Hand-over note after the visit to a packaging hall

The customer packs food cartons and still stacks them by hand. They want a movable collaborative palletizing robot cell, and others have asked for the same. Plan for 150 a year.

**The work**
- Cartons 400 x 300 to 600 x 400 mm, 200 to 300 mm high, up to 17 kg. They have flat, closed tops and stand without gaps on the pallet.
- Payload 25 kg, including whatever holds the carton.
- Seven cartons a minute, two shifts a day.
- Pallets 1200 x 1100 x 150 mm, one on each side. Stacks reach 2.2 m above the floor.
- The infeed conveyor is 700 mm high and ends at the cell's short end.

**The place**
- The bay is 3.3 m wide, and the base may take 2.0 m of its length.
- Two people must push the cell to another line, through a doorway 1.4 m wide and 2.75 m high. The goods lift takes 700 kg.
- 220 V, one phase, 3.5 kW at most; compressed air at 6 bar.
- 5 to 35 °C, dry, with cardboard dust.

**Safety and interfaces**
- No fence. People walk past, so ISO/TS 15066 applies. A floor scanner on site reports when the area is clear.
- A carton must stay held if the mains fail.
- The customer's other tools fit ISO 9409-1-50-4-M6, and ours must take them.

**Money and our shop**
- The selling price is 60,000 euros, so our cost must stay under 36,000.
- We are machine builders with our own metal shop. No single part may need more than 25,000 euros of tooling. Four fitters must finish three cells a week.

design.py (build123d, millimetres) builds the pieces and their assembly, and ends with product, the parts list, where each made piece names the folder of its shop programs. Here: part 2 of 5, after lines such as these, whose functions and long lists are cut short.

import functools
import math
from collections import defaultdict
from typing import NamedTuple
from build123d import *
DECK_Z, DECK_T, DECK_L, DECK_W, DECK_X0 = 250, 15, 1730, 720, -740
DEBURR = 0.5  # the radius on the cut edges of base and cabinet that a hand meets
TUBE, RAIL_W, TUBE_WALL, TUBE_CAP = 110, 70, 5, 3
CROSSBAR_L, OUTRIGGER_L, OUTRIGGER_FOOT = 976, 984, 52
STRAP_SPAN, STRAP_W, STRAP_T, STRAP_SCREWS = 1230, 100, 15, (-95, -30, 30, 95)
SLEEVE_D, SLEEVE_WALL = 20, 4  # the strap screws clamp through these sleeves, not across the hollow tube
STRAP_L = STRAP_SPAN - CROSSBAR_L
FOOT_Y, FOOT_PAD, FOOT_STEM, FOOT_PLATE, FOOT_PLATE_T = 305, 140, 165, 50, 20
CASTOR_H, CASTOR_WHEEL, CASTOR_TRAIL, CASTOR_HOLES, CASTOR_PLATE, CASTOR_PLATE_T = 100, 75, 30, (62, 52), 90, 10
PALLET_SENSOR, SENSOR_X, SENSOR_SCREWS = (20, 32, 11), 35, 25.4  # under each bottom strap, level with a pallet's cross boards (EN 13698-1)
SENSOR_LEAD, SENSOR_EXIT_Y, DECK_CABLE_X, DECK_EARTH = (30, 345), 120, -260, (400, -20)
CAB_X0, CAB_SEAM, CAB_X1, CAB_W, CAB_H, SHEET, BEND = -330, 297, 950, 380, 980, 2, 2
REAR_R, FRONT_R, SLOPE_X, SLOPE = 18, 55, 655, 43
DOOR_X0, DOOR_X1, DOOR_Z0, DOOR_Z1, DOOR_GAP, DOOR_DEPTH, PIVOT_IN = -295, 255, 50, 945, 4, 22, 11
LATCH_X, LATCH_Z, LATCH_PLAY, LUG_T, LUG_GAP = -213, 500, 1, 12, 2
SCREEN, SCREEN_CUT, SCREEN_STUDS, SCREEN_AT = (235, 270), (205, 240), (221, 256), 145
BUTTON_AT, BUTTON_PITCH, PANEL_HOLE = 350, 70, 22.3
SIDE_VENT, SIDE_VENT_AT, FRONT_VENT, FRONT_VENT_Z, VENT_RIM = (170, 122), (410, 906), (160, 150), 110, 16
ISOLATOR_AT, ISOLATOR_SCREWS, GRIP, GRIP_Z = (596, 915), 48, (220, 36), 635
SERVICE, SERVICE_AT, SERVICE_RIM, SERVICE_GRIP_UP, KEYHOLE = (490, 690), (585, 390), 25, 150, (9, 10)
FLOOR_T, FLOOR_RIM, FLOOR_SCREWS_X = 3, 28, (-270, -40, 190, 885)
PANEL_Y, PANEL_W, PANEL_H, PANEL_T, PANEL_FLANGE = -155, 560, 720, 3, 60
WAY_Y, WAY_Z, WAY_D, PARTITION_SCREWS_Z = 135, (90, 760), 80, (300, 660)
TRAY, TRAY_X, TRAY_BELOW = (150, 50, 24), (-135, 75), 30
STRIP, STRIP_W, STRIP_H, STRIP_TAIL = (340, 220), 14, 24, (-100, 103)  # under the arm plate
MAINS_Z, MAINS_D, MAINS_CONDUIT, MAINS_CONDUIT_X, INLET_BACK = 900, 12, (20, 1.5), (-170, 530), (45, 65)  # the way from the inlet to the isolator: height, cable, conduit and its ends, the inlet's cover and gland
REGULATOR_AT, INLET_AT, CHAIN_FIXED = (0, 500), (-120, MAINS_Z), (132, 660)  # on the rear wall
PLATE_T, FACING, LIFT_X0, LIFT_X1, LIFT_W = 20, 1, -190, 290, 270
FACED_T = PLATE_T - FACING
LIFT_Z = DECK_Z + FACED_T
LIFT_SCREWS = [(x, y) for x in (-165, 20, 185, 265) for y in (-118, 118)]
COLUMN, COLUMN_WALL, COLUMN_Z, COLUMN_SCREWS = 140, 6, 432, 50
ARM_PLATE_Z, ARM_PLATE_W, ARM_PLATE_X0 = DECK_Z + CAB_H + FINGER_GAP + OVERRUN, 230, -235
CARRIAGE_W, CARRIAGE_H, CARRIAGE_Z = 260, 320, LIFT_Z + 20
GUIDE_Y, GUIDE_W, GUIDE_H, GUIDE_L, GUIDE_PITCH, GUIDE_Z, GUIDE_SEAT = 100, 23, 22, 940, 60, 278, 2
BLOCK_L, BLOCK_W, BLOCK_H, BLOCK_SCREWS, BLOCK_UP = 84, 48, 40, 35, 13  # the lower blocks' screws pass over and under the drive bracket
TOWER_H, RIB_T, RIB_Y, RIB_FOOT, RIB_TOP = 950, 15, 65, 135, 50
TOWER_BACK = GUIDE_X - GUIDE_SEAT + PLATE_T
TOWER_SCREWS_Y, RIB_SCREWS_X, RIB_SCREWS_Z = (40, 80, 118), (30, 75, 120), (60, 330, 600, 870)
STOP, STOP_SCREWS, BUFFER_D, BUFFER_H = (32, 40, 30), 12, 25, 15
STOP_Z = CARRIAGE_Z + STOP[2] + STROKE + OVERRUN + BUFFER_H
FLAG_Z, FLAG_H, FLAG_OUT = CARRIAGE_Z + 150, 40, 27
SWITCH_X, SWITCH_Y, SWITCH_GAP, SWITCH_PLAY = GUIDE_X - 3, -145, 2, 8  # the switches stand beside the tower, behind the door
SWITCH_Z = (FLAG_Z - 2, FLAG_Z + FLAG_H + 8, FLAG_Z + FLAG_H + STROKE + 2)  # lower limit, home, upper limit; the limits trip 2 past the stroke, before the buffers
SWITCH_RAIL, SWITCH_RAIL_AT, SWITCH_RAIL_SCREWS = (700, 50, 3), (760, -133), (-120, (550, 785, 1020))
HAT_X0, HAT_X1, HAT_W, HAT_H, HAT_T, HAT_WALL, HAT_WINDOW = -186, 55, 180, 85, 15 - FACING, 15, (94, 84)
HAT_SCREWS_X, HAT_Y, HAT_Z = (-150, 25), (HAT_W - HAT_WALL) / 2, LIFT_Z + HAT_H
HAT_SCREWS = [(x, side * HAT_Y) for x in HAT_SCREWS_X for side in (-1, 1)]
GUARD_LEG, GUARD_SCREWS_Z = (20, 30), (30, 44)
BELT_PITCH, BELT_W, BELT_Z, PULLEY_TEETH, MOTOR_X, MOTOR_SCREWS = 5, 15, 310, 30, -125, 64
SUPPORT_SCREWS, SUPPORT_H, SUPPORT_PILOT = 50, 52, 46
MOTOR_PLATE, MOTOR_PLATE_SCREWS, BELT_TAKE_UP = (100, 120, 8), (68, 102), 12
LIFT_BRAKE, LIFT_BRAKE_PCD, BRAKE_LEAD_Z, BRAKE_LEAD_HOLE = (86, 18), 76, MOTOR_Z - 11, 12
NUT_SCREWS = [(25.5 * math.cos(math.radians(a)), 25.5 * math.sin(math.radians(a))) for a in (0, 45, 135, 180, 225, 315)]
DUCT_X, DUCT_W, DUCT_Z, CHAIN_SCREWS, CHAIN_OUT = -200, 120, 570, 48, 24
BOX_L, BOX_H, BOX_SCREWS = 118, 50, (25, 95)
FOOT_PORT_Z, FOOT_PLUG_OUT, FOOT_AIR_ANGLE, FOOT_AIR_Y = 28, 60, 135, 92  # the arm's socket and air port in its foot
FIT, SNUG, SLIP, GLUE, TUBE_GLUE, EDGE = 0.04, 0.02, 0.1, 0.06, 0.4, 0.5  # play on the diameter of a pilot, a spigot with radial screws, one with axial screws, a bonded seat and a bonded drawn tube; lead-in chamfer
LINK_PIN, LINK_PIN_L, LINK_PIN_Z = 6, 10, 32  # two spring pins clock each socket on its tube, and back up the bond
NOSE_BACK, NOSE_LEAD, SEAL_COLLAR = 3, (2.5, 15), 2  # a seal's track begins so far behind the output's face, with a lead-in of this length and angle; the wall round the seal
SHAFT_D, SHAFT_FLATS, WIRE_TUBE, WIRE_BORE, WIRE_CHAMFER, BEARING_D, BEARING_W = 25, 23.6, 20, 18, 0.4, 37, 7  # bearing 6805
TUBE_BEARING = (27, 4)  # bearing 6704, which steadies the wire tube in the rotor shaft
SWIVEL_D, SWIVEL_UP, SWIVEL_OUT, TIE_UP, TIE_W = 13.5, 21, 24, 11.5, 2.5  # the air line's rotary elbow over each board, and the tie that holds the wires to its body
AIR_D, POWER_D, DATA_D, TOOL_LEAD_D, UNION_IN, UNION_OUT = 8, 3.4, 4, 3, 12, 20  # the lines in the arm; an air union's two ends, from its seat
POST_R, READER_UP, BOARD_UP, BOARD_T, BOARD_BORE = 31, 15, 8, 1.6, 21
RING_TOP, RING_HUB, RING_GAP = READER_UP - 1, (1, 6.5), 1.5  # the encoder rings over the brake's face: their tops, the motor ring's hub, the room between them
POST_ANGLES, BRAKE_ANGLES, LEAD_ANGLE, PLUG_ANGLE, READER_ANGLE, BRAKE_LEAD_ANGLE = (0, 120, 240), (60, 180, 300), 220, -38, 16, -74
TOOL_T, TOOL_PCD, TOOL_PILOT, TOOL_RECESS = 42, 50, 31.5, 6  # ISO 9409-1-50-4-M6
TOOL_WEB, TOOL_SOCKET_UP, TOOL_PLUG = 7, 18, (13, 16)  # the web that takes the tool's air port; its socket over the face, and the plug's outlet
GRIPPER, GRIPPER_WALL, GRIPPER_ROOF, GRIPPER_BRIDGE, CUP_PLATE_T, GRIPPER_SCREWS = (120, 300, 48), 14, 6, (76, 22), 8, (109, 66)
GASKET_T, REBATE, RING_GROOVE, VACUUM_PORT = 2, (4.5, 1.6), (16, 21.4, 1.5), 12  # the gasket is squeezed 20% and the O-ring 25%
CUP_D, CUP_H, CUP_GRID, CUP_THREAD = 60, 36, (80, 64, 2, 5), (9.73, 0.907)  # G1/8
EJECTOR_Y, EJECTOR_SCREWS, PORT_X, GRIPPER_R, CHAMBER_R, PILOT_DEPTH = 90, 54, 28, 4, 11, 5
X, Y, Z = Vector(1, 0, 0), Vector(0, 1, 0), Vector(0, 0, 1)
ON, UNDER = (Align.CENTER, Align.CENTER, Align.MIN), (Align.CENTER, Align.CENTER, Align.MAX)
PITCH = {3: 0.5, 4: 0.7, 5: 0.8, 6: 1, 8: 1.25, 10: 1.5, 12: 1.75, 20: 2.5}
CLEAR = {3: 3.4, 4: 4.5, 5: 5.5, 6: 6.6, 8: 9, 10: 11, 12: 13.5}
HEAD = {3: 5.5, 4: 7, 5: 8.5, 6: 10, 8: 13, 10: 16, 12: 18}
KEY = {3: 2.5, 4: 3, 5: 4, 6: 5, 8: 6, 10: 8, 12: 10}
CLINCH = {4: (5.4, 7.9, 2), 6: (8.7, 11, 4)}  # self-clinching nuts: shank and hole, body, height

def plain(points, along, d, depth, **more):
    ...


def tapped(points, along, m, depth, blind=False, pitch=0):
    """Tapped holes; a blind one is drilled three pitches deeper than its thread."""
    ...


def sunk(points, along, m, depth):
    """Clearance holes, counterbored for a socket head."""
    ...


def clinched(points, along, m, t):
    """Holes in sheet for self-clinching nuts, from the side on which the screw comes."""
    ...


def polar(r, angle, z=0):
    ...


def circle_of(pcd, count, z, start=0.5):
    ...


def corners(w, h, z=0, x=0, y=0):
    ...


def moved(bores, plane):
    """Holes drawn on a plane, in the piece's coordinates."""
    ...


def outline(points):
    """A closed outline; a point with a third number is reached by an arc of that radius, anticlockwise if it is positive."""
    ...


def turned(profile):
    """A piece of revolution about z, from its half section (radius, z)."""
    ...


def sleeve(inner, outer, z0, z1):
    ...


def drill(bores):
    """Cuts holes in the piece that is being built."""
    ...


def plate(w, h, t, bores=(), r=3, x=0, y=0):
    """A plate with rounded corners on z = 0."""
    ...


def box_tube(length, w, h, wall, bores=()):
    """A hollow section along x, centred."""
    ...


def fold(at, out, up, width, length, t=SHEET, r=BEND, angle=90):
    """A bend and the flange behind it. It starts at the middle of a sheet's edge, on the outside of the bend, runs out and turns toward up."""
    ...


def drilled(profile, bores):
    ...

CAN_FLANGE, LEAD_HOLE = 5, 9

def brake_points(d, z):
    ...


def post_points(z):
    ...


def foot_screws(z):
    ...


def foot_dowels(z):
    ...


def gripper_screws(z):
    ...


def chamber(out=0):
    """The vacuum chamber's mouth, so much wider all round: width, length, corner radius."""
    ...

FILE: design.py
def gripper_pockets():
    """The vacuum chamber, open below: middle along y, length, depth."""
    inside, (bridge, thick) = GRIPPER[1] - 2 * GRIPPER_WALL, GRIPPER_BRIDGE
    return [(0, inside, GRIPPER[2] - thick), *[(y * (inside + bridge) / 4, (inside - bridge) / 2, GRIPPER[2] - GRIPPER_ROOF) for y in (-1, 1)]]


def ejector_screws(z):
    return [Vector(x, EJECTOR_Y, z) for x in (-EJECTOR_SCREWS, EJECTOR_SCREWS)]


def port_points():
    return [Vector(x, -GRIPPER[1] / 2, -GRIPPER[2] / 2) for x in (-PORT_X, PORT_X)]


def gripper_body_bores():
    return [*tapped(circle_of(TOOL_PCD, 4, 0), -Z, 6, 12, blind=True), *plain([(0, -TOOL_PCD / 2, 0)], -Z, 6, 7, blind=True, ream=True), *plain([(0, EJECTOR_Y, 0)], -Z, VACUUM_PORT, GRIPPER_ROOF),
            *tapped(ejector_screws(0), -Z, 4, 10, blind=True), *tapped(gripper_screws(-GRIPPER[2]), Z, 5, 10, blind=True), *tapped(port_points(), Y, CUP_THREAD[0], GRIPPER_WALL, pitch=CUP_THREAD[1])]


def make_gripper_body():
    w, length, high = GRIPPER
    with BuildPart() as part:
        with BuildSketch():
            RectangleRounded(w, length, GRIPPER_R)
        extrude(amount=-high)
        chamfer(part.edges().filter_by(Plane.XY), EDGE)
        for y, long, depth in gripper_pockets():
            with BuildSketch(Plane.XY.offset(-high)), Locations((0, y)):
                RectangleRounded(w - 2 * GRIPPER_WALL, long, CHAMBER_R)
            extrude(amount=depth, mode=Mode.SUBTRACT)
        with BuildSketch(Plane.XY.offset(-high)):  # the gasket lies inside the screws, and the cup plate seats metal to metal
            RectangleRounded(*chamber(REBATE[0]))
        extrude(amount=REBATE[1], mode=Mode.SUBTRACT)
        with Locations((0, EJECTOR_Y)):
            add(sleeve(*RING_GROOVE[:2], -RING_GROOVE[2], 0), mode=Mode.SUBTRACT)
        add(turned([(0, 0), (0, -PILOT_DEPTH), (TOOL_PILOT / 2, -PILOT_DEPTH), (TOOL_PILOT / 2, -EDGE), (TOOL_PILOT / 2 + EDGE, 0)]), mode=Mode.SUBTRACT)
        drill(gripper_body_bores())
    return part.part


def cup_points(z):
    return [place.position + Z * z for place in GridLocations(*CUP_GRID).local_locations]


def cup_plate_bores():
    return tapped(cup_points(CUP_PLATE_T), -Z, CUP_THREAD[0], CUP_PLATE_T, pitch=CUP_THREAD[1]) + plain(gripper_screws(CUP_PLATE_T), -Z, CLEAR[5], CUP_PLATE_T)


def make_cup_plate():
    return plate(*GRIPPER[:2], CUP_PLATE_T, cup_plate_bores(), r=GRIPPER_R)


def make_gripper_gasket():
    with BuildPart() as part:
        with BuildSketch():
            RectangleRounded(*chamber(REBATE[0] - 0.2))
            RectangleRounded(*chamber(0.8), mode=Mode.SUBTRACT)
        extrude(amount=GASKET_T)
    return part.part


# ---------------------------------------------------------------- base
def foot_holes(xs):
    return plain([(x, 0, -TUBE / 2) for x in xs], Z, 22, TUBE_WALL)


def strap_holes(xs):
    """For the sleeves: through both walls, each drilled from its own side."""
    return [b for side in (-1, 1) for b in plain([(x, 0, side * TUBE / 2) for x in xs], Z * -side, SLEEVE_D, TUBE_WALL)]


def crossbar_bores():
    return [*foot_holes((-FOOT_Y, FOOT_Y)), *strap_holes([side * (CROSSBAR_L / 2 + s) for side in (-1, 1) for s in STRAP_SCREWS[:2]]),
            *plain([(side * SENSOR_LEAD[1], -SENSOR_LEAD[0], -TUBE / 2) for side in (-1, 1)], Z, 16, TUBE_WALL), *plain([(side * SENSOR_EXIT_Y, -TUBE / 2, 0) for side in (-1, 1)], Y, 16, TUBE_WALL)]


def end_rail_bores():
    return foot_holes((-FOOT_Y, FOOT_Y))


def outrigger_bores():
    return foot_holes([OUTRIGGER_L / 2 - OUTRIGGER_FOOT]) + strap_holes([s - OUTRIGGER_L / 2 for s in STRAP_SCREWS[2:]])


END_RAIL_L, SIDE_RAIL_L, CROSS_MEMBER_L = DECK_W - 2 * TUBE_CAP, DECK_L - 2 * TUBE, DECK_W - 2 * RAIL_W


def make_crossbar():
    return box_tube(CROSSBAR_L, TUBE, TUBE, TUBE_WALL, crossbar_bores())


def make_end_rail():
    return box_tube(END_RAIL_L, TUBE, TUBE, TUBE_WALL, end_rail_bores())


def make_outrigger():
    return box_tube(OUTRIGGER_L, TUBE, TUBE, TUBE_WALL, outrigger_bores())


def make_side_rail():
    return box_tube(SIDE_RAIL_L, RAIL_W, TUBE, TUBE_WALL)


def make_cross_member():
    """Its sawn ends stand out under the side rails' rounded corners, and are deburred."""
    with BuildPart() as part:
        add(box_tube(CROSS_MEMBER_L, RAIL_W, TUBE, TUBE_WALL))
        fillet([e for face in part.faces().filter_by(Plane.YZ) for e in face.outer_wire().edges()], DEBURR)
    return part.part


def make_strap_sleeve():
    return sleeve(SLEEVE_D - 2 * SLEEVE_WALL, SLEEVE_D, 0, TUBE)


def make_tube_cap():
    return plate(TUBE, TUBE, TUBE_CAP, r=2 * TUBE_WALL)


def floor_screws(z):
    return [Vector(x, side * (CAB_W / 2 - SHEET - FLOOR_RIM / 2), z) for x in FLOOR_SCREWS_X for side in (-1, 1)]


PANEL_X0 = CAB_SEAM + SHEET / 2


def panel_screws(z):
    return [Vector(PANEL_X0 + PANEL_W / 2 + k * (PANEL_W / 2 - 40), PANEL_Y + PANEL_FLANGE - 18, z) for k in (-1, 0, 1)]


def deck_plate_bores():
    return [*tapped([(x, y, DECK_T) for x, y in LIFT_SCREWS], -Z, 12, DECK_T), *tapped(floor_screws(DECK_T) + panel_screws(DECK_T) + [(*DECK_EARTH, DECK_T)], -Z, 6, DECK_T), *plain([(DECK_CABLE_X, 0, DECK_T)], -Z, 24, DECK_T)]


def deck_plate_blank():
    return plate(DECK_L, DECK_W, DECK_T, deck_plate_bores(), r=8, x=DECK_X0 + DECK_L / 2)


def make_deck_plate():
    with BuildPart() as part:
        add(deck_plate_blank())
        fillet([e for face in part.faces().filter_by(Plane.XY) for e in face.outer_wire().edges()], DEBURR)
    return part.part


def top_strap_bores():
    return sunk([(0, s, DECK_T) for s in STRAP_SCREWS], -Z, 10, DECK_T)


def sensor_screws(z, x=SENSOR_X):
    return [Vector(x + 5, side * SENSOR_SCREWS / 2, z) for side in (-1, 1)]


def bottom_strap_bores():
    return tapped([(0, s, STRAP_T) for s in STRAP_SCREWS], -Z, 10, STRAP_T) + tapped(sensor_screws(0), Z, 3, 7, blind=True)


def make_top_strap():
    return plate(STRAP_W, STRAP_L, DECK_T, top_strap_bores(), r=8)


def make_bottom_strap():
    return plate(STRAP_W, STRAP_L, STRAP_T, bottom_strap_bores(), r=8)


def foot_plate_bores():
    return tapped([(0, 0, FOOT_PLATE_T)], -Z, 20, FOOT_PLATE_T)


def make_foot_plate():
    return plate(FOOT_PLATE, FOOT_PLATE, FOOT_PLATE_T, foot_plate_bores(), r=10)


def castor_plate_bores():
    return tapped(corners(*CASTOR_HOLES, CASTOR_PLATE_T), -Z, 8, CASTOR_PLATE_T)


def make_castor_plate():
    return plate(CASTOR_PLATE, CASTOR_PLATE - 10, CASTOR_PLATE_T, castor_plate_bores(), r=6)


# ---------------------------------------------------------------- lift; upright plates are drawn lying, with x up and their -x face on top
BUFFER_X = COLUMN / 2 + PLATE_T + STOP[0] / 2


TOWER_FOOT = [(side * y, (PLATE_T - GUIDE_SEAT) / 2) for y in TOWER_SCREWS_Y for side in (-1, 1)]  # the screws in the tower plate's end: across, and from its back


def tower_screws(z):
    """They draw the tower plate and its ribs down on the lift base."""
    return [Vector(TOWER_BACK - inset, y, z) for y, inset in TOWER_FOOT] + [Vector(TOWER_BACK + x, y, z) for x in RIB_SCREWS_X for y in (-RIB_Y, RIB_Y)]


def lift_base_bores():
    return {"top": [*plain([(x, y, FACED_T) for x, y in LIFT_SCREWS], -Z, CLEAR[12], FACED_T), *tapped([(x, y, FACED_T) for x, y in HAT_SCREWS], -Z, 8, FACED_T), *tapped([(BUFFER_X, 0, FACED_T)], -Z, 6, FACED_T)],
            "under": sunk(tower_screws(0), Z, 8, FACED_T)}


def lift_base_plate(t, bores=()):
    return plate(LIFT_X1 - LIFT_X0, LIFT_W, t, bores, r=10, x=(LIFT_X0 + LIFT_X1) / 2)


def make_lift_base():
    """Its faced top carries the tower and the drive bracket, and keeps rails and screw parallel."""
    return lift_base_plate(FACED_T, [b for group in lift_base_bores().values() for b in group])


GUIDE_HOLES = [20 + k * GUIDE_PITCH for k in range(GUIDE_L // GUIDE_PITCH + 1)]
GUIDE_SHOULDERS = (GUIDE_Y - GUIDE_W / 2, GUIDE_W / 2 - GUIDE_Y + 0.5)  # the first rail is the master, and lies against its shoulder


def stop_screws(x, z):
    return [Vector(x + STOP[2] / 2, y, z) for y in (-STOP_SCREWS, STOP_SCREWS)]


def rib_screws(z):
    return [Vector(x, y, z) for x in RIB_SCREWS_Z for y in (-RIB_Y, RIB_Y)]


def switch_rail_screws(z):
    y, heights = SWITCH_RAIL_SCREWS
    return [Vector(high - LIFT_Z, y, z) for high in heights]


def tower_plate_bores():
    seat = PLATE_T - GUIDE_SEAT
    return {"face": [*tapped([(GUIDE_Z - LIFT_Z + s, y, seat) for y in (-GUIDE_Y, GUIDE_Y) for s in GUIDE_HOLES], -Z, 6, seat), *plain(stop_screws(STOP_Z - LIFT_Z, PLATE_T), -Z, CLEAR[6], PLATE_T),
                     *tapped(switch_rail_screws(seat), -Z, 6, seat), *sunk(rib_screws(PLATE_T), -Z, 8, PLATE_T)],
            "end": tapped([(0, y, inset) for y, inset in TOWER_FOOT], X, 8, 18, blind=True)}


def make_tower_plate():
    with BuildPart() as part:
        Box(TOWER_H, CARRIAGE_W, PLATE_T, align=(Align.MIN, Align.CENTER, Align.MIN))
        for y, side in zip(GUIDE_SHOULDERS, (Align.MIN, Align.MAX)):
            with Locations((0, y, PLATE_T)):
                Box(TOWER_H, CARRIAGE_W, GUIDE_SEAT, align=(Align.MIN, side, Align.MAX), mode=Mode.SUBTRACT)
        drill([b for group in tower_plate_bores().values() for b in group])
    return part.part


def make_switch_rail():
    """It lies on the tower plate's back and stands out toward the door; each switch is set in a slot, between two nuts."""
    with BuildPart() as part:
        add(plate(*SWITCH_RAIL, plain(switch_rail_screws(0), Z, CLEAR[6], SWITCH_RAIL[2]), r=5, x=SWITCH_RAIL_AT[0] - LIFT_Z, y=SWITCH_RAIL_AT[1]))
        with BuildSketch(), Locations(*[(z - LIFT_Z, SWITCH_Y) for z in SWITCH_Z]):
            SlotCenterToCenter(2 * SWITCH_PLAY, 12.5)
        extrude(amount=SWITCH_RAIL[2], mode=Mode.SUBTRACT)
    return part.part


RIB_H, RIB_HOLES = TOWER_H - 10, [(RIB_TOP / 2, z) for z in (150, 470, 790)]  # it is clamped through these holes while its edges are milled


def tower_rib_bores():
    return {"face": plain(RIB_HOLES, Z, CLEAR[6], RIB_T),
            "edges": tapped([(x, 0, RIB_T / 2) for x in RIB_SCREWS_X], Y, 8, 18, blind=True) + tapped([(0, z, RIB_T / 2) for z in RIB_SCREWS_Z], X, 8, 18, blind=True)}


def tower_rib_blank(stock=0):
    """stock: what is left on its two square edges for milling."""
    with BuildPart() as part:
        extrude(outline([(-stock, -stock), (RIB_FOOT, -stock), (RIB_FOOT, TOWER_H / 3), (RIB_TOP, RIB_H), (-stock, RIB_H)]), amount=RIB_T)
    return part.part


def make_tower_rib():
    with BuildPart() as part:
        add(tower_rib_blank())
        drill([b for group in tower_rib_bores().values() for b in group])
    return part.part


COLUMN_L = ARM_PLATE_Z - COLUMN_Z - PLATE_T - FACED_T


def make_column():
    return box_tube(COLUMN_L, COLUMN, COLUMN, COLUMN_WALL)


def nut_plate_bores():
    return tapped(NUT_SCREWS, Z, 6, FACED_T)


def nut_plate_blank(stock=0):
    """stock: what is left on its underside for facing."""
    with BuildPart() as part:
        with BuildSketch(Plane.XY.offset(FACED_T)):
            RectangleRounded(COLUMN, COLUMN, 2 * COLUMN_WALL)
            Circle(20.25, mode=Mode.SUBTRACT)
        extrude(amount=-FACED_T - stock)
    return part.part


def make_nut_plate():
    """The ball nut seats on its faced underside, from which the blocks' seats are cut after welding."""
    with BuildPart() as part:
        add(nut_plate_blank())
        drill(nut_plate_bores())
    return part.part


def column_screws(z):
    return [Vector(i * COLUMN_SCREWS, j * COLUMN_SCREWS, z) for i in (-1, 0, 1) for j in (-1, 0, 1) if i or j]


def column_cap_bores():
    return tapped(column_screws(PLATE_T), -Z, 10, PLATE_T)


def make_column_cap():
    return plate(COLUMN, COLUMN, PLATE_T, column_cap_bores(), r=2 * COLUMN_WALL)


BLOCKS = [(x, y) for y in (-GUIDE_Y, GUIDE_Y) for x in (BLOCK_UP + BLOCK_L / 2, CARRIAGE_H - BLOCK_L / 2)]
BLOCK_SEAT_Y = GUIDE_Y - BLOCK_W / 2 - 2


def carriage_screws():
    return [p for x, y in BLOCKS for p in corners(BLOCK_SCREWS, BLOCK_SCREWS, PLATE_T, x, y)] + stop_screws(0, PLATE_T)


def carriage_plate_bores():
    return [b for p in carriage_screws() for seat in [GUIDE_SEAT * (abs(p.Y) > BLOCK_SEAT_Y)] for b in plain([(p.X, p.Y, seat)], Z, CLEAR[6], PLATE_T - seat)]


def flag_screws(out=0):
    return [Vector(FLAG_Z - CARRIAGE_Z + FLAG_H * k / 4, -CARRIAGE_W / 2 - out, (PLATE_T + GUIDE_SEAT) / 2) for k in (1, 3)]


def flag_threads():
    return tapped(flag_screws(), Y, 4, 8, blind=True)


def make_switch_flag():
    """An angle on the carriage plate's edge, drawn in that plate's place; its short leg passes the switches."""
    bend, x, edge, face = BEND + SHEET, FLAG_Z - CARRIAGE_Z + FLAG_H / 2, -CARRIAGE_W / 2, COLUMN / 2 + PLATE_T - SWITCH_X + SWITCH_GAP
    with BuildPart() as part:
        with Locations((x, edge, PLATE_T)):
            Box(FLAG_H, SHEET, PLATE_T - face - bend, align=(Align.CENTER, Align.MAX, Align.MAX))
        add(fold((x, edge, face + bend), -Z, -Y, FLAG_H, FLAG_OUT - bend))
        drill(plain(flag_screws(), -Y, CLEAR[4], SHEET))
    return part.part


def make_carriage_plate():
    with BuildPart() as part:
        add(plate(CARRIAGE_H, CARRIAGE_W, PLATE_T, r=5, x=CARRIAGE_H / 2))
        for y, side in ((BLOCK_SEAT_Y, Align.MIN), (-BLOCK_SEAT_Y, Align.MAX)):  # the blocks' seats, cut after welding
            with Locations((0, y, 0)):
                Box(CARRIAGE_H, CARRIAGE_W, GUIDE_SEAT, align=(Align.MIN, side, Align.MIN), mode=Mode.SUBTRACT)
        drill(carriage_plate_bores() + flag_threads())
    return part.part


def stop_block_bores():
    return tapped([(-STOP[0] / 2, y, 0) for y in (-STOP_SCREWS, STOP_SCREWS)], X, 6, 12, blind=True) + tapped([(0, 0, STOP[2] / 2)], -Z, 6, STOP[2])


def make_stop_block():
    with BuildPart() as part:
        Box(*STOP)
        drill(stop_block_bores())
    return part.part


def guard_screws(side, out, xs=(HAT_X0 + GUARD_LEG[0] / 2, HAT_X1 - GUARD_LEG[0] / 2)):
    return [Vector(x, side * (HAT_W / 2 + out), z) for x in xs for z in GUARD_SCREWS_Z]


def lift_brake_screws(z):
    return circle_of(LIFT_BRAKE_PCD, 3, z, start=0)


def drive_bracket_bores():
    return [*plain([(x, y, HAT_T) for x, y in HAT_SCREWS], -Z, CLEAR[8], HAT_T), *tapped(corners(SUPPORT_SCREWS, SUPPORT_SCREWS, HAT_T), -Z, 6, HAT_T), *tapped(lift_brake_screws(HAT_T), -Z, 4, HAT_T)]


def drive_bracket_blank(stock=0):
    """stock: what is left on its top and in its bore for the mill."""
    with BuildPart() as part:
        with BuildSketch():
            with Locations(((HAT_X0 + HAT_X1) / 2, 0)):
                Rectangle(HAT_X1 - HAT_X0, HAT_W)
            Circle(SUPPORT_PILOT / 2 - stock, mode=Mode.SUBTRACT)
            with Locations((MOTOR_X, 0)):
                RectangleRounded(*HAT_WINDOW, 5, mode=Mode.SUBTRACT)
        extrude(amount=HAT_T + stock)
    return part.part


def make_drive_bracket():
    """A faced plate with a pilot bore for the screw's bearing unit; the brake and the motor's plate hang under it."""
    with BuildPart() as part:
        add(drive_bracket_blank())
        with BuildSketch(), Locations(*corners(*MOTOR_PLATE_SCREWS, x=MOTOR_X)):
            SlotCenterToCenter(BELT_TAKE_UP, CLEAR[6])
        extrude(amount=HAT_T, mode=Mode.SUBTRACT)
        drill(drive_bracket_bores() + plain([(0, 0, HAT_T)], -Z, SUPPORT_PILOT, HAT_T, sink=SUPPORT_PILOT + 2 * EDGE))
    return part.part


WALL_TOP = HAT_H - HAT_T


def bracket_wall_bores():
    across = lambda x, z: Vector(x, HAT_WALL / 2, z)
    return [*plain([(x, 0, WALL_TOP) for x in HAT_SCREWS_X], -Z, CLEAR[8], WALL_TOP), *plain([across(0, BRAKE_LEAD_Z - LIFT_Z)], -Y, BRAKE_LEAD_HOLE, HAT_WALL),
            *tapped([across(p.X, p.Z) for p in guard_screws(1, 0)], -Y, 4, HAT_WALL)]


def make_bracket_wall():
    """A pair, milled to one height, stands between the lift base and the drive bracket."""
    with BuildPart() as part:
        with Locations(((HAT_X0 + HAT_X1) / 2, 0)):
            Box(HAT_X1 - HAT_X0, HAT_WALL, WALL_TOP, align=ON)
        drill(bracket_wall_bores())
    return part.part


def motor_plate_bores():
    return tapped(corners(MOTOR_SCREWS, MOTOR_SCREWS, MOTOR_PLATE[2]) + corners(*MOTOR_PLATE_SCREWS, MOTOR_PLATE[2]), -Z, 6, MOTOR_PLATE[2])


def make_motor_plate():
    """It slides under the drive bracket to put the belt on and to tighten it; its screws are reached from above."""
    with BuildPart() as part:
        with BuildSketch():
            RectangleRounded(*MOTOR_PLATE[:2], 5)
            Circle(70.5 / 2, mode=Mode.SUBTRACT)
        extrude(amount=MOTOR_PLATE[2])
        drill(motor_plate_bores())
    return part.part


def make_belt_guard():
    """It closes one end of the drive bracket, which lies at x = 0."""
    length, high = GUARD_LEG
    with BuildPart() as part:
        with Locations((BEND + SHEET / 2, 0, HAT_H / 2)):
            Box(SHEET, HAT_W - 2 * BEND, HAT_H - 6)
        for side in (-1, 1):
            add(fold((BEND + SHEET, side * (HAT_W / 2 - BEND), sum(GUARD_SCREWS_Z) / 2), Y * side, -X, high, length))
            drill(plain(guard_screws(side, SHEET, [-length / 2]), Y * -side, CLEAR[4], SHEET))
    return part.part


DUCT_H = ARM_PLATE_Z - DUCT_Z - 1


def cable_duct_bores():
    return plain([(DUCT_X, y, 25) for y in (-CHAIN_SCREWS / 2, CHAIN_SCREWS / 2)], X, CLEAR[4], SHEET)


def make_cable_duct():
    bend = BEND + SHEET
    with BuildPart() as part:
        with Locations((DUCT_X + SHEET / 2, 0, 0)):
            Box(SHEET, DUCT_W - 2 * bend, DUCT_H, align=ON)
        for side in (-1, 1):
            add(fold((DUCT_X, side * (DUCT_W / 2 - bend), DUCT_H / 2), Y * side, X, DUCT_H, -COLUMN / 2 - DUCT_X - bend))
        drill(cable_duct_bores())
    return part.part


RISER_X = DUCT_X + SHEET + CHAIN_OUT


def box_screws(side, out):
    return [Vector(ARM_PLATE_X0 + x, side * (ARM_PLATE_W / 2 + out), PLATE_T / 2) for x in BOX_SCREWS]


def arm_plate_bores():
    return {"top": [*sunk(column_screws(PLATE_T), -Z, 10, PLATE_T), *tapped(foot_screws(PLATE_T), -Z, 10, PLATE_T), *plain(foot_dowels(PLATE_T), -Z, 8, 13, blind=True, ream=True)],
            "edges": [b for side in (-1, 1) for b in tapped(box_screws(side, 0), Y * -side, 4, 8, blind=True)]}


ARM_PLATE_L, ARM_PLATE_R = ARM_PLATE_W / 2 - ARM_PLATE_X0, 5


def arm_plate_blank():
    with BuildPart() as part:
        add(plate(ARM_PLATE_L, ARM_PLATE_W, PLATE_T, [b for group in arm_plate_bores().values() for b in group], r=ARM_PLATE_R, x=ARM_PLATE_X0 + ARM_PLATE_L / 2))
        with Locations((RISER_X, 0)):
            Cylinder(22, PLATE_T, align=ON, mode=Mode.SUBTRACT)
    return part.part


def make_arm_plate():
    with BuildPart() as part:
        add(arm_plate_blank())
        chamfer([e for face in part.faces().filter_by(Plane.XY).sort_by(SortBy.AREA)[-2:] for e in face.outer_wire().edges()], EDGE)
    return part.part

def make_cable_box():
    """A black hood over the cables' way from the duct to the arm's foot; z = 0 is the arm plate's underside."""
    bend, top = BEND + SHEET, PLATE_T + BOX_H
    length, width, x = BOX_L - 2 * BEND, ARM_PLATE_W - 2 * BEND, ARM_PLATE_X0 + BOX_L / 2 - 0.5
    with BuildPart() as part:
        with Locations((x, 0, top)):
            Box(length, width, SHEET, align=UNDER)
        for side in (-1, 1):
            add(fold((x, side * width / 2, top), Y * side, -Z, length - 4, top - bend - 2))
            add(fold((x + side * length / 2, 0, top), X * side, -Z, width - 4, (BOX_H if side > 0 else top - 1.5) - bend - 0.5))
        with BuildSketch(Plane.YZ.offset(x)):
            for y, wide in ((0, 29), (FOOT_AIR_Y, 16)):  # it drops over the arm's plug and its air tube
                with Locations((y, PLATE_T + FOOT_PORT_Z - 25)):
                    SlotCenterToCenter(50, wide, rotation=90)
        extrude(amount=BOX_L, mode=Mode.SUBTRACT)
        drill([b for side in (-1, 1) for b in plain(box_screws(side, SHEET), Y * -side, CLEAR[4], SHEET)])
    return part.part


# ---------------------------------------------------------------- cabinet; z = 0 is the deck, and each wall has a plane whose z points out
WALL_H = CAB_H - SHEET
NEAR = Plane((0, -CAB_W / 2, 0), x_dir=X, z_dir=-Y)
FAR = Plane((0, CAB_W / 2, 0), x_dir=-X, z_dir=Y)
FRONT = Plane((CAB_X1, 0, 0), x_dir=Y, z_dir=X)
REAR = Plane((CAB_X0, 0, 0), x_dir=-Y, z_dir=-X)
DOWNHILL = Vector(math.cos(math.radians(SLOPE)), 0, -math.sin(math.radians(SLOPE)))
RIDGE = (BEND + SHEET) * math.tan(math.radians(SLOPE / 2))
DESK = Plane((SLOPE_X, 0, CAB_H), x_dir=DOWNHILL, z_dir=DOWNHILL.cross(Y))


def on(plane, x, y):
    return Plane(plane.from_local_coords((x, y, 0)), x_dir=plane.x_dir, z_dir=plane.z_dir)


SIDE_VENT_ON, FRONT_VENT_ON, ISOLATOR_ON, GRIP_ON = on(NEAR, *SIDE_VENT_AT), on(FRONT, 0, FRONT_VENT_Z), on(NEAR, *ISOLATOR_AT), on(FRONT, 0, GRIP_Z)
SERVICE_ON, REGULATOR_ON, INLET_ON, CHAIN_ON, SCREEN_ON = on(FAR, -SERVICE_AT[0], SERVICE_AT[1]), on(REAR, *REGULATOR_AT), on(REAR, *INLET_AT), on(REAR, -CHAIN_FIXED[0], CHAIN_FIXED[1]), on(DESK, SCREEN_AT, 0)
BUTTONS_ON = [on(DESK, BUTTON_AT, (k - 1.5) * BUTTON_PITCH) for k in range(4)]
GRIP_SCREWS, REGULATOR_SCREWS, INLET_SCREWS, CHAIN_HOLES = [(x * (GRIP[0] / 2 - 10), 0, 0) for x in (-1, 1)], [(-36, 20, 0), (36, 20, 0)], corners(60, 60), [(x * CHAIN_SCREWS / 2, 0, 0) for x in (-1, 1)]
SERVICE_SCREWS = [(i * (SERVICE[0] - SERVICE_RIM) / 2, j * (SERVICE[1] - SERVICE_RIM) / 2, 0) for i in (-1, 1) for j in (-1, 0, 1)]
AIR_WALL_HOLE = (0, 130, 0)


def vent_screws(size):
    return corners(size[0] - VENT_RIM, size[1] - VENT_RIM)


def window(plane, w, h, r=4):
    """Cuts an opening in a wall."""
    with BuildPart() as tool:
        with BuildSketch(plane):
            RectangleRounded(w, h, r) if h else Circle(w / 2)
        extrude(amount=SHEET + 1, both=True)
    add(tool.part, mode=Mode.SUBTRACT)


def cabinet_plan(inset):
    with BuildSketch() as plan:
        with Locations(((CAB_X0 + CAB_X1) / 2, 0)):
            Rectangle(CAB_X1 - CAB_X0 - 2 * inset, CAB_W - 2 * inset)
        fillet(plan.vertices().group_by(Axis.X)[0], REAR_R - inset)
        fillet(plan.vertices().group_by(Axis.X)[-1], FRONT_R - inset)
    return plan.sketch


def cabinet_wall():
    with BuildPart() as part:
        extrude(cabinet_plan(0) - cabinet_plan(SHEET), amount=WALL_H)
    return part.part


def shroud_bores():
    return moved(clinched(REGULATOR_SCREWS, -Z, 4, SHEET), REGULATOR_ON) + moved(clinched(INLET_SCREWS, -Z, 4, SHEET), INLET_ON)


def shroud_blank():
    with BuildPart() as part:
        add(cabinet_wall())
        split(bisect_by=Plane.YZ.offset(CAB_SEAM), keep=Keep.BOTTOM)
        window(on(NEAR, (DOOR_X0 + DOOR_X1) / 2, (DOOR_Z0 + DOOR_Z1) / 2), DOOR_X1 - DOOR_X0, DOOR_Z1 - DOOR_Z0, 2)
        window(INLET_ON, 56, 0)
        drill(shroud_bores() + moved(plain(CHAIN_HOLES, -Z, CLEAR[4], SHEET), CHAIN_ON) + moved(plain([AIR_WALL_HOLE], -Z, 16, SHEET), REGULATOR_ON))
    return part.part


def make_shroud():
    """The door's opening is rounded on both sides; the outer edges are welded."""
    with BuildPart() as part:
        add(shroud_blank())
        near_wall = part.faces().filter_by(Plane.XZ).filter_by(lambda face: face.center().Y < 0)
        fillet([e for face in near_wall for wire in face.inner_wires() for e in wire.edges()], DEBURR)
    return part.part


def under_roof(x):
    return CAB_H - SHEET / math.cos(math.radians(SLOPE)) - (x - SLOPE_X) * math.tan(math.radians(SLOPE))


def console_bores():
    return [b for plane, points in ((SIDE_VENT_ON, vent_screws(SIDE_VENT)), (FRONT_VENT_ON, vent_screws(FRONT_VENT)), (GRIP_ON, GRIP_SCREWS), (SERVICE_ON, SERVICE_SCREWS)) for b in moved(clinched(points, -Z, 4, SHEET), plane)]


def make_console():
    corner_x, corner_y, top = CAB_X1 - FRONT_R, CAB_W / 2 - FRONT_R, CAB_H + 10
    ridge_x = SLOPE_X + (under_roof(SLOPE_X) - WALL_H) / math.tan(math.radians(SLOPE))
    with BuildPart() as part:
        add(cabinet_wall())
        split(bisect_by=Plane.YZ.offset(CAB_SEAM))
        eaves = outline([(ridge_x - 2, WALL_H), (ridge_x + 2, under_roof(ridge_x + 2)), (corner_x, under_roof(corner_x)), (corner_x, top), (ridge_x - 2, top)])
        extrude(Plane.XZ * eaves, amount=CAB_W, both=True, mode=Mode.SUBTRACT)
        with Locations((CAB_X1, 0, under_roof(CAB_X1))):
            Box(FRONT_R, 2 * corner_y, CAB_H, align=ON, mode=Mode.SUBTRACT)
        for side in (-1, 1):  # round each corner the cut edge stays square to the sheet
            sections = []
            for angle in range(0, 91, 10):
                way = polar(1, side * angle)
                low = under_roof(corner_x + FRONT_R * way.X)
                sections.append(Plane((corner_x, side * corner_y, 0), x_dir=way, z_dir=way.cross(Z)) * outline([(FRONT_R - 8, low), (FRONT_R + 6, low), (FRONT_R + 6, top), (FRONT_R - 8, top)]))
            loft(sections, mode=Mode.SUBTRACT)
        window(SIDE_VENT_ON, *(s - 2 * VENT_RIM for s in SIDE_VENT))
        window(FRONT_VENT_ON, *(s - 2 * VENT_RIM for s in FRONT_VENT))
        window(GRIP_ON, GRIP[0] - 40, GRIP[1] - 10)
        window(SERVICE_ON, *(s - 2 * SERVICE_RIM for s in SERVICE))
        drill(console_bores() + moved(plain(corners(ISOLATOR_SCREWS, ISOLATOR_SCREWS), -Z, CLEAR[4], SHEET) + plain([(0, 0, 0)], -Z, 12, SHEET), ISOLATOR_ON))
    return part.part


def roof_blank():
    slant = math.cos(math.radians(SLOPE))
    run = (CAB_X1 - SLOPE_X) / slant + SHEET * math.tan(math.radians(SLOPE))
    with BuildPart() as part:
        extrude(Plane.XY.offset(WALL_H) * cabinet_plan(0), amount=SHEET)
        split(bisect_by=Plane.YZ.offset(SLOPE_X - RIDGE), keep=Keep.BOTTOM)
        add(fold((SLOPE_X - RIDGE, 0, CAB_H), X, -Z, CAB_W, 0, angle=SLOPE))
        with BuildSketch(DESK):
            with Locations((RIDGE, 0)):
                Rectangle(run - RIDGE, CAB_W - 2 * FRONT_R, align=(Align.MIN, Align.CENTER))
                Rectangle(run - RIDGE - FRONT_R / slant, CAB_W, align=(Align.MIN, Align.CENTER))
            with Locations(*[(run - FRONT_R / slant, side * (CAB_W / 2 - FRONT_R)) for side in (-1, 1)]):
                Ellipse(FRONT_R / slant, FRONT_R)
        extrude(amount=-SHEET)
        window(Plane.XY.offset(CAB_H).shift_origin(((DUCT_X + COLUMN / 2) / 2, 0, CAB_H)), COLUMN / 2 - DUCT_X + 12, COLUMN + 12)
        window(SCREEN_ON, *SCREEN_CUT)
        drill(plain([(*STRIP_TAIL, CAB_H)], -Z, 8, SHEET))
        drill(moved(plain(corners(*SCREEN_STUDS), -Z, CLEAR[4], SHEET), SCREEN_ON) + [b for plane in BUTTONS_ON for b in moved(plain([(0, 0, 0)], -Z, PANEL_HOLE, SHEET), plane)])
    return part.part


def make_roof():
    """Its upper rim and both sides of the column's opening are rounded; the lower rim is welded to the walls."""
    with BuildPart() as part:
        add(roof_blank())
        flats = part.faces().filter_by(Plane.XY).sort_by(Axis.Z)
        rim = flats[-1].outer_wire().edges().sort_by(Axis.X)[0]  # the round runs on from the rear edge, over the bend and round the desk
        fillet([rim, *[e for face in flats for e in face.inner_wires().sort_by(SortBy.LENGTH)[-1].edges()]], DEBURR)
    return part.part


def make_floor_frame():
    with BuildPart() as part:
        extrude(cabinet_plan(SHEET), amount=FLOOR_T)
        with BuildSketch(), Locations(((CAB_X0 + CAB_X1) / 2, 0)):
            RectangleRounded(CAB_X1 - CAB_X0 - 2 * (SHEET + FLOOR_RIM), CAB_W - 2 * (SHEET + FLOOR_RIM), FRONT_R - SHEET - FLOOR_RIM)
        extrude(amount=FLOOR_T, mode=Mode.SUBTRACT)
        drill(plain(floor_screws(0), Z, CLEAR[6], FLOOR_T))
    return part.part


PARTITION_Y, MAINS_Y = PANEL_Y + PANEL_FLANGE - 18, (CAB_W - MAINS_CONDUIT[0]) / 2 - SHEET


def make_partition():
    """Drawn lying: x runs along the cell's y, and y is the height."""
    with BuildPart() as part:
        with BuildSketch():
            with Locations((0, (WALL_H + FLOOR_T) / 2)):
                Rectangle(CAB_W - 2 * SHEET, WALL_H - FLOOR_T)
            with Locations(*[(WAY_Y, z) for z in WAY_Z]):
                Circle(WAY_D / 2, mode=Mode.SUBTRACT)
            with Locations((MAINS_Y + MAINS_CONDUIT[0], MAINS_Z)):
                SlotCenterToCenter(2 * MAINS_CONDUIT[0], MAINS_CONDUIT[0] + 2, mode=Mode.SUBTRACT)
        extrude(amount=SHEET)
        drill(plain([(PARTITION_Y, z, 0) for z in PARTITION_SCREWS_Z], Z, CLEAR[6], SHEET))
    return part.part


def make_mains_conduit():
    """Welded along the far wall, over all other wiring, it encloses the cable that the isolator can't switch off (EN 60204-1)."""
    (d, wall), (x0, x1) = MAINS_CONDUIT, MAINS_CONDUIT_X
    return sleeve(d - 2 * wall, d, 0, x1 - x0)


def make_cable_tray():
    """A shelf with a lip, welded to the far wall at y = 0, to which the cables are tied clear of the lift."""
    (length, wide, lip), bend = TRAY, BEND + SHEET
    with BuildPart() as part:
        Box(length, wide - bend, SHEET, align=(Align.CENTER, Align.MAX, Align.MIN))
        add(fold((0, bend - wide, 0), -Y, Z, length, lip - bend))
        drill(plain(corners(length / 2, wide / 2, 0, y=-wide / 2 + 2), Z, 6, SHEET))
    return part.part


PIVOT = Vector(DOOR_X1 - DOOR_GAP - PIVOT_IN, PIVOT_IN - CAB_W / 2)


def door_bores():
    return plain([PIVOT + Z * (DOOR_Z0 + DOOR_GAP)], Z, 8.2, SHEET) + plain([PIVOT + Z * (DOOR_Z1 - DOOR_GAP)], -Z, 8.2, SHEET)


def make_door():
    bend = BEND + SHEET
    w, h = DOOR_X1 - DOOR_X0 - 2 * (DOOR_GAP + bend), DOOR_Z1 - DOOR_Z0 - 2 * (DOOR_GAP + bend)
    face = on(NEAR, (DOOR_X0 + DOOR_X1) / 2, (DOOR_Z0 + DOOR_Z1) / 2)
    with BuildPart() as part:
        with BuildSketch(face):
            Rectangle(w, h)
        extrude(amount=-SHEET)
        for side in (-1, 1):
            add(fold(face.origin + X * (side * w / 2), X * side, Y, h, DOOR_DEPTH - bend))
            add(fold(face.origin + Z * (side * h / 2), Z * side, Y, w, DOOR_DEPTH - bend))
        drill(door_bores() + moved(plain([(LATCH_X, LATCH_Z, 0)], -Z, PANEL_HOLE, SHEET), NEAR))
    return part.part


def hinge_lug_bores():
    return tapped([(0, 0, LUG_T)], -Z, 6, LUG_T)


def make_hinge_lug():
    with BuildPart() as part:
        with BuildSketch(), Locations((0, SHEET - PIVOT_IN)):
            Rectangle(40, 24, align=(Align.CENTER, Align.MIN))
        extrude(amount=LUG_T)
        fillet(part.edges().filter_by(Axis.Z).group_by(Axis.Y)[-1], 5)
        drill(hinge_lug_bores())
    return part.part


STRIKE_T, STRIKE_L, STRIKE_H, STRIKE_X, DOOR_SWITCH = 3, 44, 120, DOOR_X0 - 8, (29, -42)


def make_door_strike():
    """An angle inside the opening's edge: the door closes on it, the latch's cam turns in behind it, and it carries the door's switch."""
    back, bend = DOOR_DEPTH - SHEET + STRIKE_T, 2 * STRIKE_T
    with BuildPart() as part:
        Box(STRIKE_T, back - bend, STRIKE_H, align=(Align.MIN, Align.MIN, Align.CENTER))
        add(fold((0, back - bend, 0), Y, X, STRIKE_H, STRIKE_L - bend, STRIKE_T, STRIKE_T))
        drill(plain([(DOOR_SWITCH[0], back, DOOR_SWITCH[1])], -Y, 12.5, STRIKE_T))
    return part.part


COVER_GRIP_ON = Plane((0, SERVICE_GRIP_UP, SHEET))


def service_cover_bores():
    return moved(clinched(GRIP_SCREWS, -Z, 4, SHEET), COVER_GRIP_ON)


def service_cover_blank():
    """It hangs by two keyholes on its slackened top screws, and is lifted off by its grip."""
    (eye, drop), hooks = KEYHOLE, [p for p in SERVICE_SCREWS if p[1] > 0]
    with BuildPart() as part:
        add(plate(*SERVICE, SHEET, plain([p for p in SERVICE_SCREWS if p not in hooks], Z, CLEAR[4], SHEET) + service_cover_bores(), r=8))
        with BuildSketch(), Locations(*hooks):
            with Locations((0, -drop / 2)):
                SlotCenterToCenter(drop, CLEAR[4], rotation=90)
            with Locations((0, -drop)):
                Circle(eye / 2)
        extrude(amount=SHEET, mode=Mode.SUBTRACT)
        window(COVER_GRIP_ON, GRIP[0] - 40, GRIP[1] - 10)
    return part.part


def make_service_cover():
    with BuildPart() as part:
        add(service_cover_blank())
        fillet([e for face in part.faces().filter_by(Plane.XY) for e in face.outer_wire().edges()], DEBURR)
    return part.part


class Unit(NamedTuple):
    """A bought box on the mounting plate, seen from the far side."""

    name: str
    text: str
    at: tuple  # x and height above the deck; on the DIN rail, x alone
    size: tuple  # wide, high, deep
    grams: int
    finish: str


UNITS = [Unit("Arm power supply", "enclosed power supply 230 V to 48 V, 3000 W, fan cooled", (480, 140), (278, 178, 64), 4000, "aluminium"),
         Unit("Brake chopper", "brake chopper with resistor 48 V, 500 W", (745, 110), (150, 90, 60), 1400, "black paint"),
         Unit("Mains filter", "mains filter 250 V, 20 A", (745, 250), (110, 70, 55), 600, "zinc steel"),
         Unit("Motion controller", "robot motion controller 24 V with CAN, 24 inputs and 24 outputs", (455, 380), (230, 150, 75), 2600, "dark grey paint"),
         Unit("Lift drive", "servo drive 230 V, 750 W, with safe torque off and brake output", (650, 390), (55, 160, 160), 1500, "black plastic"),
         Unit("Safety controller", "robot safety controller 24 V, two channels, CANopen Safety, safe position, speed, force and zones, PL d category 3", (760, 490), (130, 56, 110), 800, "yellow paint"),
         Unit("Air valve", "solenoid valve 3/2, normally open, 24 V, G1/4, with pressure switch and flyback diode", (770, 400), (70, 50, 40), 350, "aluminium")]
DIN_Z, DIN_L = 600, 490  # EN 60715, 35 x 7.5
DIN_UNITS = [Unit("Control supply", "DIN rail power supply 230 V to 24 V, 240 W", (385,), (60, 125, 113), 1000, "aluminium"),
             Unit("Safety relay", "configurable safety relay 24 V, six inputs of two channels, delayed contacts 60 V 6 A, encoder monitor, PL d", (440,), (45, 100, 115), 380, "yellow plastic"),
             Unit("Contactor", "DC contactor 60 V 50 A, coil 24 V with suppressor, precharge and mirror contacts", (490, 545), (45, 80, 85), 480, "grey plastic"),
             Unit("Circuit breaker", "circuit breaker 230 V, 2 poles, C20", (610,), (36, 85, 70), 240, "white plastic"),
             Unit("Control breaker", "circuit breaker 230 V, pole and neutral, C6", (640,), (18, 85, 70), 120, "white plastic"),
             Unit("Terminal row", "DIN rail terminal row 48 V 76 A, with earth terminals", (703,), (96, 55, 48), 380, "grey plastic"),
             Unit("Arm breaker", "hydraulic-magnetic DC circuit breaker 60 V, 1 pole, 32 A, sure trip at 40 A", (762,), (18, 85, 70), 130, "white plastic"),
             Unit("Line fuses", "fuse terminal block 60 V, three fuses of 3.15 A", (783,), (18, 65, 60), 60, "grey plastic")]
PANEL_ON = Plane((0, PANEL_Y + PANEL_T, 0), x_dir=-X, z_dir=Y)
DIN_ON, DIN_SCREWS = on(PANEL_ON, -PANEL_X0 - PANEL_W / 2, DIN_Z), [(k * (DIN_L / 2 - 15), 0, 0) for k in (-1, 0, 1)]


def unit_on(unit):
    return on(PANEL_ON, -unit.at[0], unit.at[1])


def unit_screws(unit, z=0):
    w, h, _ = unit.size
    return corners(w - 30, h + 14, z) if unit.grams > 2000 else [Vector(0, y * (h + 14) / 2, z) for y in (-1, 1)]


def mounting_plate_bores():
    return [*[b for unit in UNITS for b in moved(clinched(unit_screws(unit), -Z, 4, PANEL_T), unit_on(unit))], *moved(clinched(DIN_SCREWS, -Z, 4, PANEL_T), DIN_ON),
            *clinched([(PANEL_X0, PARTITION_Y, z) for z in PARTITION_SCREWS_Z], X, 6, PANEL_T)]


def make_mounting_plate():
    bend, x = 2 * PANEL_T, PANEL_X0 + PANEL_W / 2
    with BuildPart() as part:
        with Locations((x, PANEL_Y + PANEL_T / 2, bend)):
            Box(PANEL_W - 2 * bend, PANEL_T, PANEL_H - bend, align=ON)
        for side in (-1, 1):
            add(fold((x + side * (PANEL_W / 2 - bend), PANEL_Y, (PANEL_H + bend + 4) / 2), X * side, Y, PANEL_H - bend - 4, PANEL_FLANGE - bend, PANEL_T, PANEL_T))
        add(fold((x, PANEL_Y, bend), -Z, Y, PANEL_W - 2 * bend - 8, PANEL_FLANGE - bend, PANEL_T, PANEL_T))
        drill(mounting_plate_bores() + plain(panel_screws(0), Z, CLEAR[6], PANEL_T))
    return part.part


# ---------------------------------------------------------------- bought parts
def hex_socket(key, z, depth):
    with BuildPart() as tool:
        with BuildSketch(Plane.XY.offset(z)):
            RegularPolygon(key / 2, 6, major_radius=False)
        extrude(amount=-depth)
    add(tool.part, mode=Mode.SUBTRACT)


def machine_screw(standard, m, length):
    """ISO 4762 socket head, ISO 7380 button head, ISO 10642 countersunk or ISO 4026 set screw."""
    r, c, head = m / 2, m / 10, HEAD[m] / 2
    top, key, profile = {"ISO4762": (m, KEY[m], [(r, 0), (head, 0), (head, m - c), (head - c, m)]),
                         "ISO7380": (0.55 * m, KEY[m - 1] if m in (4, 5, 6) else 2, [(r, 0), (0.95 * m, 0), (0.95 * m, c), (0.45 * m, 0.55 * m, m)]),
                         "ISO10642": (0, m * 2 // 3, [(r, -0.62 * m), (1.12 * m, 0)]),
                         "ISO4026": (0, r, [(r, 0)])}[standard]
    with BuildPart() as part:
        add(turned([(0, -length), (r - c, -length), (r, c - length), *profile, (0, top)]))
        hex_socket(key, top, 0.4 * m)
    return part.part


def hex_nut(m, flats, high):
    with BuildPart() as part:
        with BuildSketch():
            RegularPolygon(flats / 2, 6, major_radius=False)
            Circle(m / 2, mode=Mode.SUBTRACT)
        extrude(amount=high)
    return part.part


def flange_nut():
    with BuildPart() as part:
        add([hex_nut(6, 10, 6), turned([(3, 0), (7.1, 0), (7.1, 1.1), (5, 2), (3, 2)])])
    return part.part


def clinch_nut(m):
    shank, body, high = CLINCH[m]
    return turned([(m / 2, -0.9), (shank / 2, -0.9), (shank / 2, 0), (body / 2, 0), (body / 2, high), (m / 2, high)])


def weld_stud():
    return turned([(0, 0), (3.75, 0), (3.75, 1), (3, 1), (3, 11.4), (2.4, 12), (0, 12)])


TAG_END = Vector(26.5, 0, 2.8)


def ring_terminal():
    """Its wire leaves along x."""
    return blocks([((8, 0, 0), (12, 4.8, 1))], plain([(0, 0, 0)], Z, 6.4, 1), [((0, 0, 0), Z, 12, 1), (TAG_END, -X, 6.7, 13.5)])


def dowel(d, length, pull=0):
    """pull: the thread in its top end by which it is drawn out."""
    c = min(0.6, d / 10)
    top = [(pull / 2, length), (pull / 2, length - d), (0, length - d)] if pull else [(0, length)]
    return turned([(0, 0), (d / 2 - c, 0), (d / 2, c), (d / 2, length - c), (d / 2 - c, length), *top])


def spring_pin():
    with BuildPart() as part:
        add(sleeve(LINK_PIN - 2.4, LINK_PIN, 0, LINK_PIN_L))
        Box(LINK_PIN, 0.8, LINK_PIN_L, align=(Align.MIN, Align.CENTER, Align.MIN), mode=Mode.SUBTRACT)
    return part.part


def standoff(length):
    with BuildPart() as part:
        with BuildSketch():
            RegularPolygon(2.75, 6, major_radius=False)
        extrude(amount=length)
        Cylinder(1.5, 6, align=UNDER)
        drill(unit_threads([(0, 0, length)], -Z, 3, 6.5))
    return part.part


def unit_threads(points, along, m, depth, pitch=0):
    """Tapped holes of a bought part."""
    return plain(points, along, m, depth, thread=m, thread_depth=depth, pitch=pitch or PITCH[m])


def blocks(boxes, bores=(), rounds=()):
    """A bought unit's outside: boxes (middle of the underside, size), cylinders (foot, axis, diameter, length) and holes."""
    with BuildPart() as part:
        for at, size in boxes:
            with Locations(at):
                Box(*size, align=ON)
        for at, axis, d, length in rounds:
            with Locations(Plane(at, z_dir=axis)):
                Cylinder(d / 2, length, align=ON)
        if bores:
            drill(bores)
    return part.part


def reducer_threads(d):
    (_, _, can_m, can_l), (_, _, out_m, _), (_, _, in_m, _) = d.can_ring, d.output_ring, d.intake_ring
    return (unit_threads(circle_of(*d.can_ring[:2], d.body[1]), -Z, can_m, can_l - CAN_FLANGE + 2), unit_threads(circle_of(*d.output_ring[:2], -d.output[1]), Z, out_m, 2 * out_m + 1),
            unit_threads(circle_of(*d.intake_ring[:2], d.z_input), -Z, in_m, in_m + 3))


def reducer_housing(d):
    pocket, nose, flange, body, bore, front, depth = d.output[0] / 2 + 0.4, d.nose[0] / 2, d.flange[0] / 2, (d.body[0] - FIT) / 2, d.intake[1] / 2 + 0.4, NOSE_BACK - d.output[1], d.body[1]
    lead, rise = NOSE_LEAD[0], NOSE_LEAD[0] * math.tan(math.radians(NOSE_LEAD[1]))
    profile = [(pocket, front), (nose - rise, front), (nose, front + lead), (nose, -d.flange[1]), (flange, -d.flange[1]), (flange, 0), (body, 0), (body, depth - EDGE), (body - EDGE, depth),
               (d.can[0] / 2, depth), (d.can[0] / 2, depth - 2.5), (bore, depth - 2.5), (bore, -2), (pocket, -2)]
    return drilled(profile, plain(circle_of(*d.ring[:2], 0), -Z, CLEAR[d.ring[2]], d.flange[1]) + reducer_threads(d)[0])


def reducer_output(d):
    r, bore, z = d.output[0] / 2, d.intake[1] / 2 + 0.4, -d.output[1]
    return drilled([(bore, z), (r - EDGE, z), (r, z + EDGE), (r, -2.3), (bore, -2.3)], reducer_threads(d)[1])


def reducer_input(d):
    (boss, shaft, bore), z = (s / 2 for s in d.intake), d.body[1] - 2.1
    return drilled([(bore, 2 - d.output[1]), (shaft, 2 - d.output[1]), (shaft, z), (boss, z), (boss, d.z_input - EDGE), (boss - EDGE, d.z_input), (bore, d.z_input)], reducer_threads(d)[2])


def tube_bearing_ring(seat, play):
    """The row of balls is drawn as a ridge on the inner ring, which runs in the outer ring's groove"""
    r, wide = (WIRE_TUBE + TUBE_BEARING[0]) / 4 + play, TUBE_BEARING[1]
    a, b = wide / 4 - play, 3 * wide / 4 + play
    return turned([(seat / 2, 0), (r, 0), (r, a), (r + 0.7, a), (r + 0.7, b), (r, b), (r, wide), (seat / 2, wide)])


def stator(d):
    outer, stack, bore, _, end, _ = d.motor
    a, b, z0, z1 = bore / 2, outer / 2, d.z_stack, d.z_stack + stack
    coil = [(a, 0), (a + 1.3, 0), (a + 1.3, 1.5 - end), (a + 2.8, -end), (b - 4, -end), (b - 2.5, 1.5 - end), (b - 2.5, 0), (b, 0)]
    return turned([(r, z0 + z) for r, z in coil] + [(r, z1 - z) for r, z in coil[::-1]])


def rotor(d):
    return sleeve(d.motor[3], d.motor[2] - 1.2, d.z_stack - 1, d.z_stack + d.motor[1] + 1)


def brake_threads(d):
    return unit_threads(post_points(d.brake[1]), -Z, 3, 7)


def brake_body(d):
    r, high, bore = d.brake[0] / 2, d.brake[1], SHAFT_D / 2 + 3.4
    profile = [(bore, 0), (r, 0), (r, high - 1), (r - 1, high), (bore, high), (bore, 6.3), (r - 9, 6.3), (r - 9, 2.7), (bore, 2.7)]
    return drilled(profile, plain(brake_points(d, 0), Z, CLEAR[d.brake_ring[2]], high) + brake_threads(d))


def brake_disc(d):
    """Its hub slides onto the shaft's two flats, and is shut in between their shoulder and the encoder's ring."""
    bore, hub, r, top = (SHAFT_D + FIT) / 2, SHAFT_D / 2 + 3, d.brake[0] / 2 - 10, d.brake[1] + RING_HUB[0] - 0.5
    with BuildPart() as part:
        add(turned([(bore, 0.5), (hub, 0.5), (hub, 3), (r, 3), (r, 6), (hub, 6), (hub, top), (bore, top)]))
        with Locations((0, 0, 0.5)), GridLocations(SHAFT_FLATS + FIT + 2, 0, 2, 1):
            Box(2, 9, top - 0.5, align=ON)
    return part.part


RING_SCREW_Z = sum(RING_HUB) / 2, (RING_HUB[1] + RING_GAP + RING_TOP) / 2  # the set screws of the motor ring and of the output ring
MOTOR_RING_THREAD, OUTPUT_RING_THREAD = unit_threads([(24, 0, RING_SCREW_Z[0])], -X, 3, 12), unit_threads([(17, 0, RING_SCREW_Z[1])], -X, 3, 7.5)


def motor_ring():
    """A cup round the output ring; a cross hole in its rim lets the key through to that ring's screw."""
    bore, (foot, floor) = (SHAFT_D + FIT) / 2, RING_HUB
    return drilled([(bore, foot), (24, foot), (24, RING_TOP), (19, RING_TOP), (19, floor), (bore, floor)], MOTOR_RING_THREAD + plain([(24, 0, RING_SCREW_Z[1])], -X, CLEAR[3], 48))


def output_ring():
    foot = RING_HUB[1] + RING_GAP
    return drilled([(WIRE_TUBE / 2, foot), (17, foot), (17, RING_TOP), (WIRE_TUBE / 2, RING_TOP)], OUTPUT_RING_THREAD)


def encoder_reader():
    with BuildPart() as part:
        add(sleeve(BOARD_BORE, 70, 0, BOARD_T))
        with Locations((14, 0), (21.5, 0)):
            Box(4, 5, 0.6, align=UNDER)
        with Locations(Location(polar(POST_R, READER_ANGLE, BOARD_T), (0, 0, READER_ANGLE))):
            Box(5, 8, 4.4, align=ON)
        drill(plain(post_points(0), Z, 3.2, BOARD_T))
    return part.part


def air_swivel():
    """A push-in elbow on the joint's axis, whose lower collet turns; z = 0 is the board's top, and its lug sits on a standoff."""
    return blocks([((POST_R / 2 + 2, 0, BOARD_UP), (POST_R + 4, 7, 3))], plain([(POST_R, 0, BOARD_UP)], Z, 3.2, 3),
                  [((0, 0, BOARD_UP), Z, SWIVEL_D, SWIVEL_UP + SWIVEL_D / 2 - BOARD_UP), ((0, 0, SWIVEL_UP), X, 9, 9), ((9, 0, SWIVEL_UP), X, 13, SWIVEL_OUT - 9)])


def cable_tie(d):
    """Drawn tight round a bundle of this diameter, and cut off."""
    with BuildPart() as part:
        add(sleeve(d, d + 2, 0, TIE_W))
        with Locations((0, -d / 2 - 2.2)):
            Box(4.5, 3.5, TIE_W, align=ON)
    return part.part


def air_union():
    """Its hexagon seats on z = 0, and a tube is pushed into each end."""
    with BuildPart() as part:
        add([turned([(3, -UNION_IN), (7.5, -UNION_IN), (8, 0.5 - UNION_IN), (8, UNION_OUT - 3), (6, UNION_OUT - 3), (6, UNION_OUT), (3, UNION_OUT)]), hex_nut(14, 19, 5)])
    return part.part


def panel_socket(thread, deep, collar, barrel, out):
    """A round socket that screws into a wall up to its collar, at z = 0."""
    return turned([(0, -deep), (thread / 2, -deep), (thread / 2, 0), (collar / 2, 0), (collar / 2, 2), (barrel / 2, 2), (barrel / 2, out), (0, out)])


def arm_plug():
    return turned([(0, 20), (11.5, 20), (11.5, 8), (13.5, 8), (13.5, 26), (12, 27), (12, FOOT_PLUG_OUT - 8), (10, FOOT_PLUG_OUT), (0, FOOT_PLUG_OUT)])


def tool_plug():
    """An angled plug; its lead leaves along x."""
    up, out = TOOL_PLUG
    return blocks([], plain([(0, 0, 2.5)], Z, 8, 5.5), [((0, 0, 2.5), Z, 10, up + 2.5), ((0, 0, up), X, 7, out)])
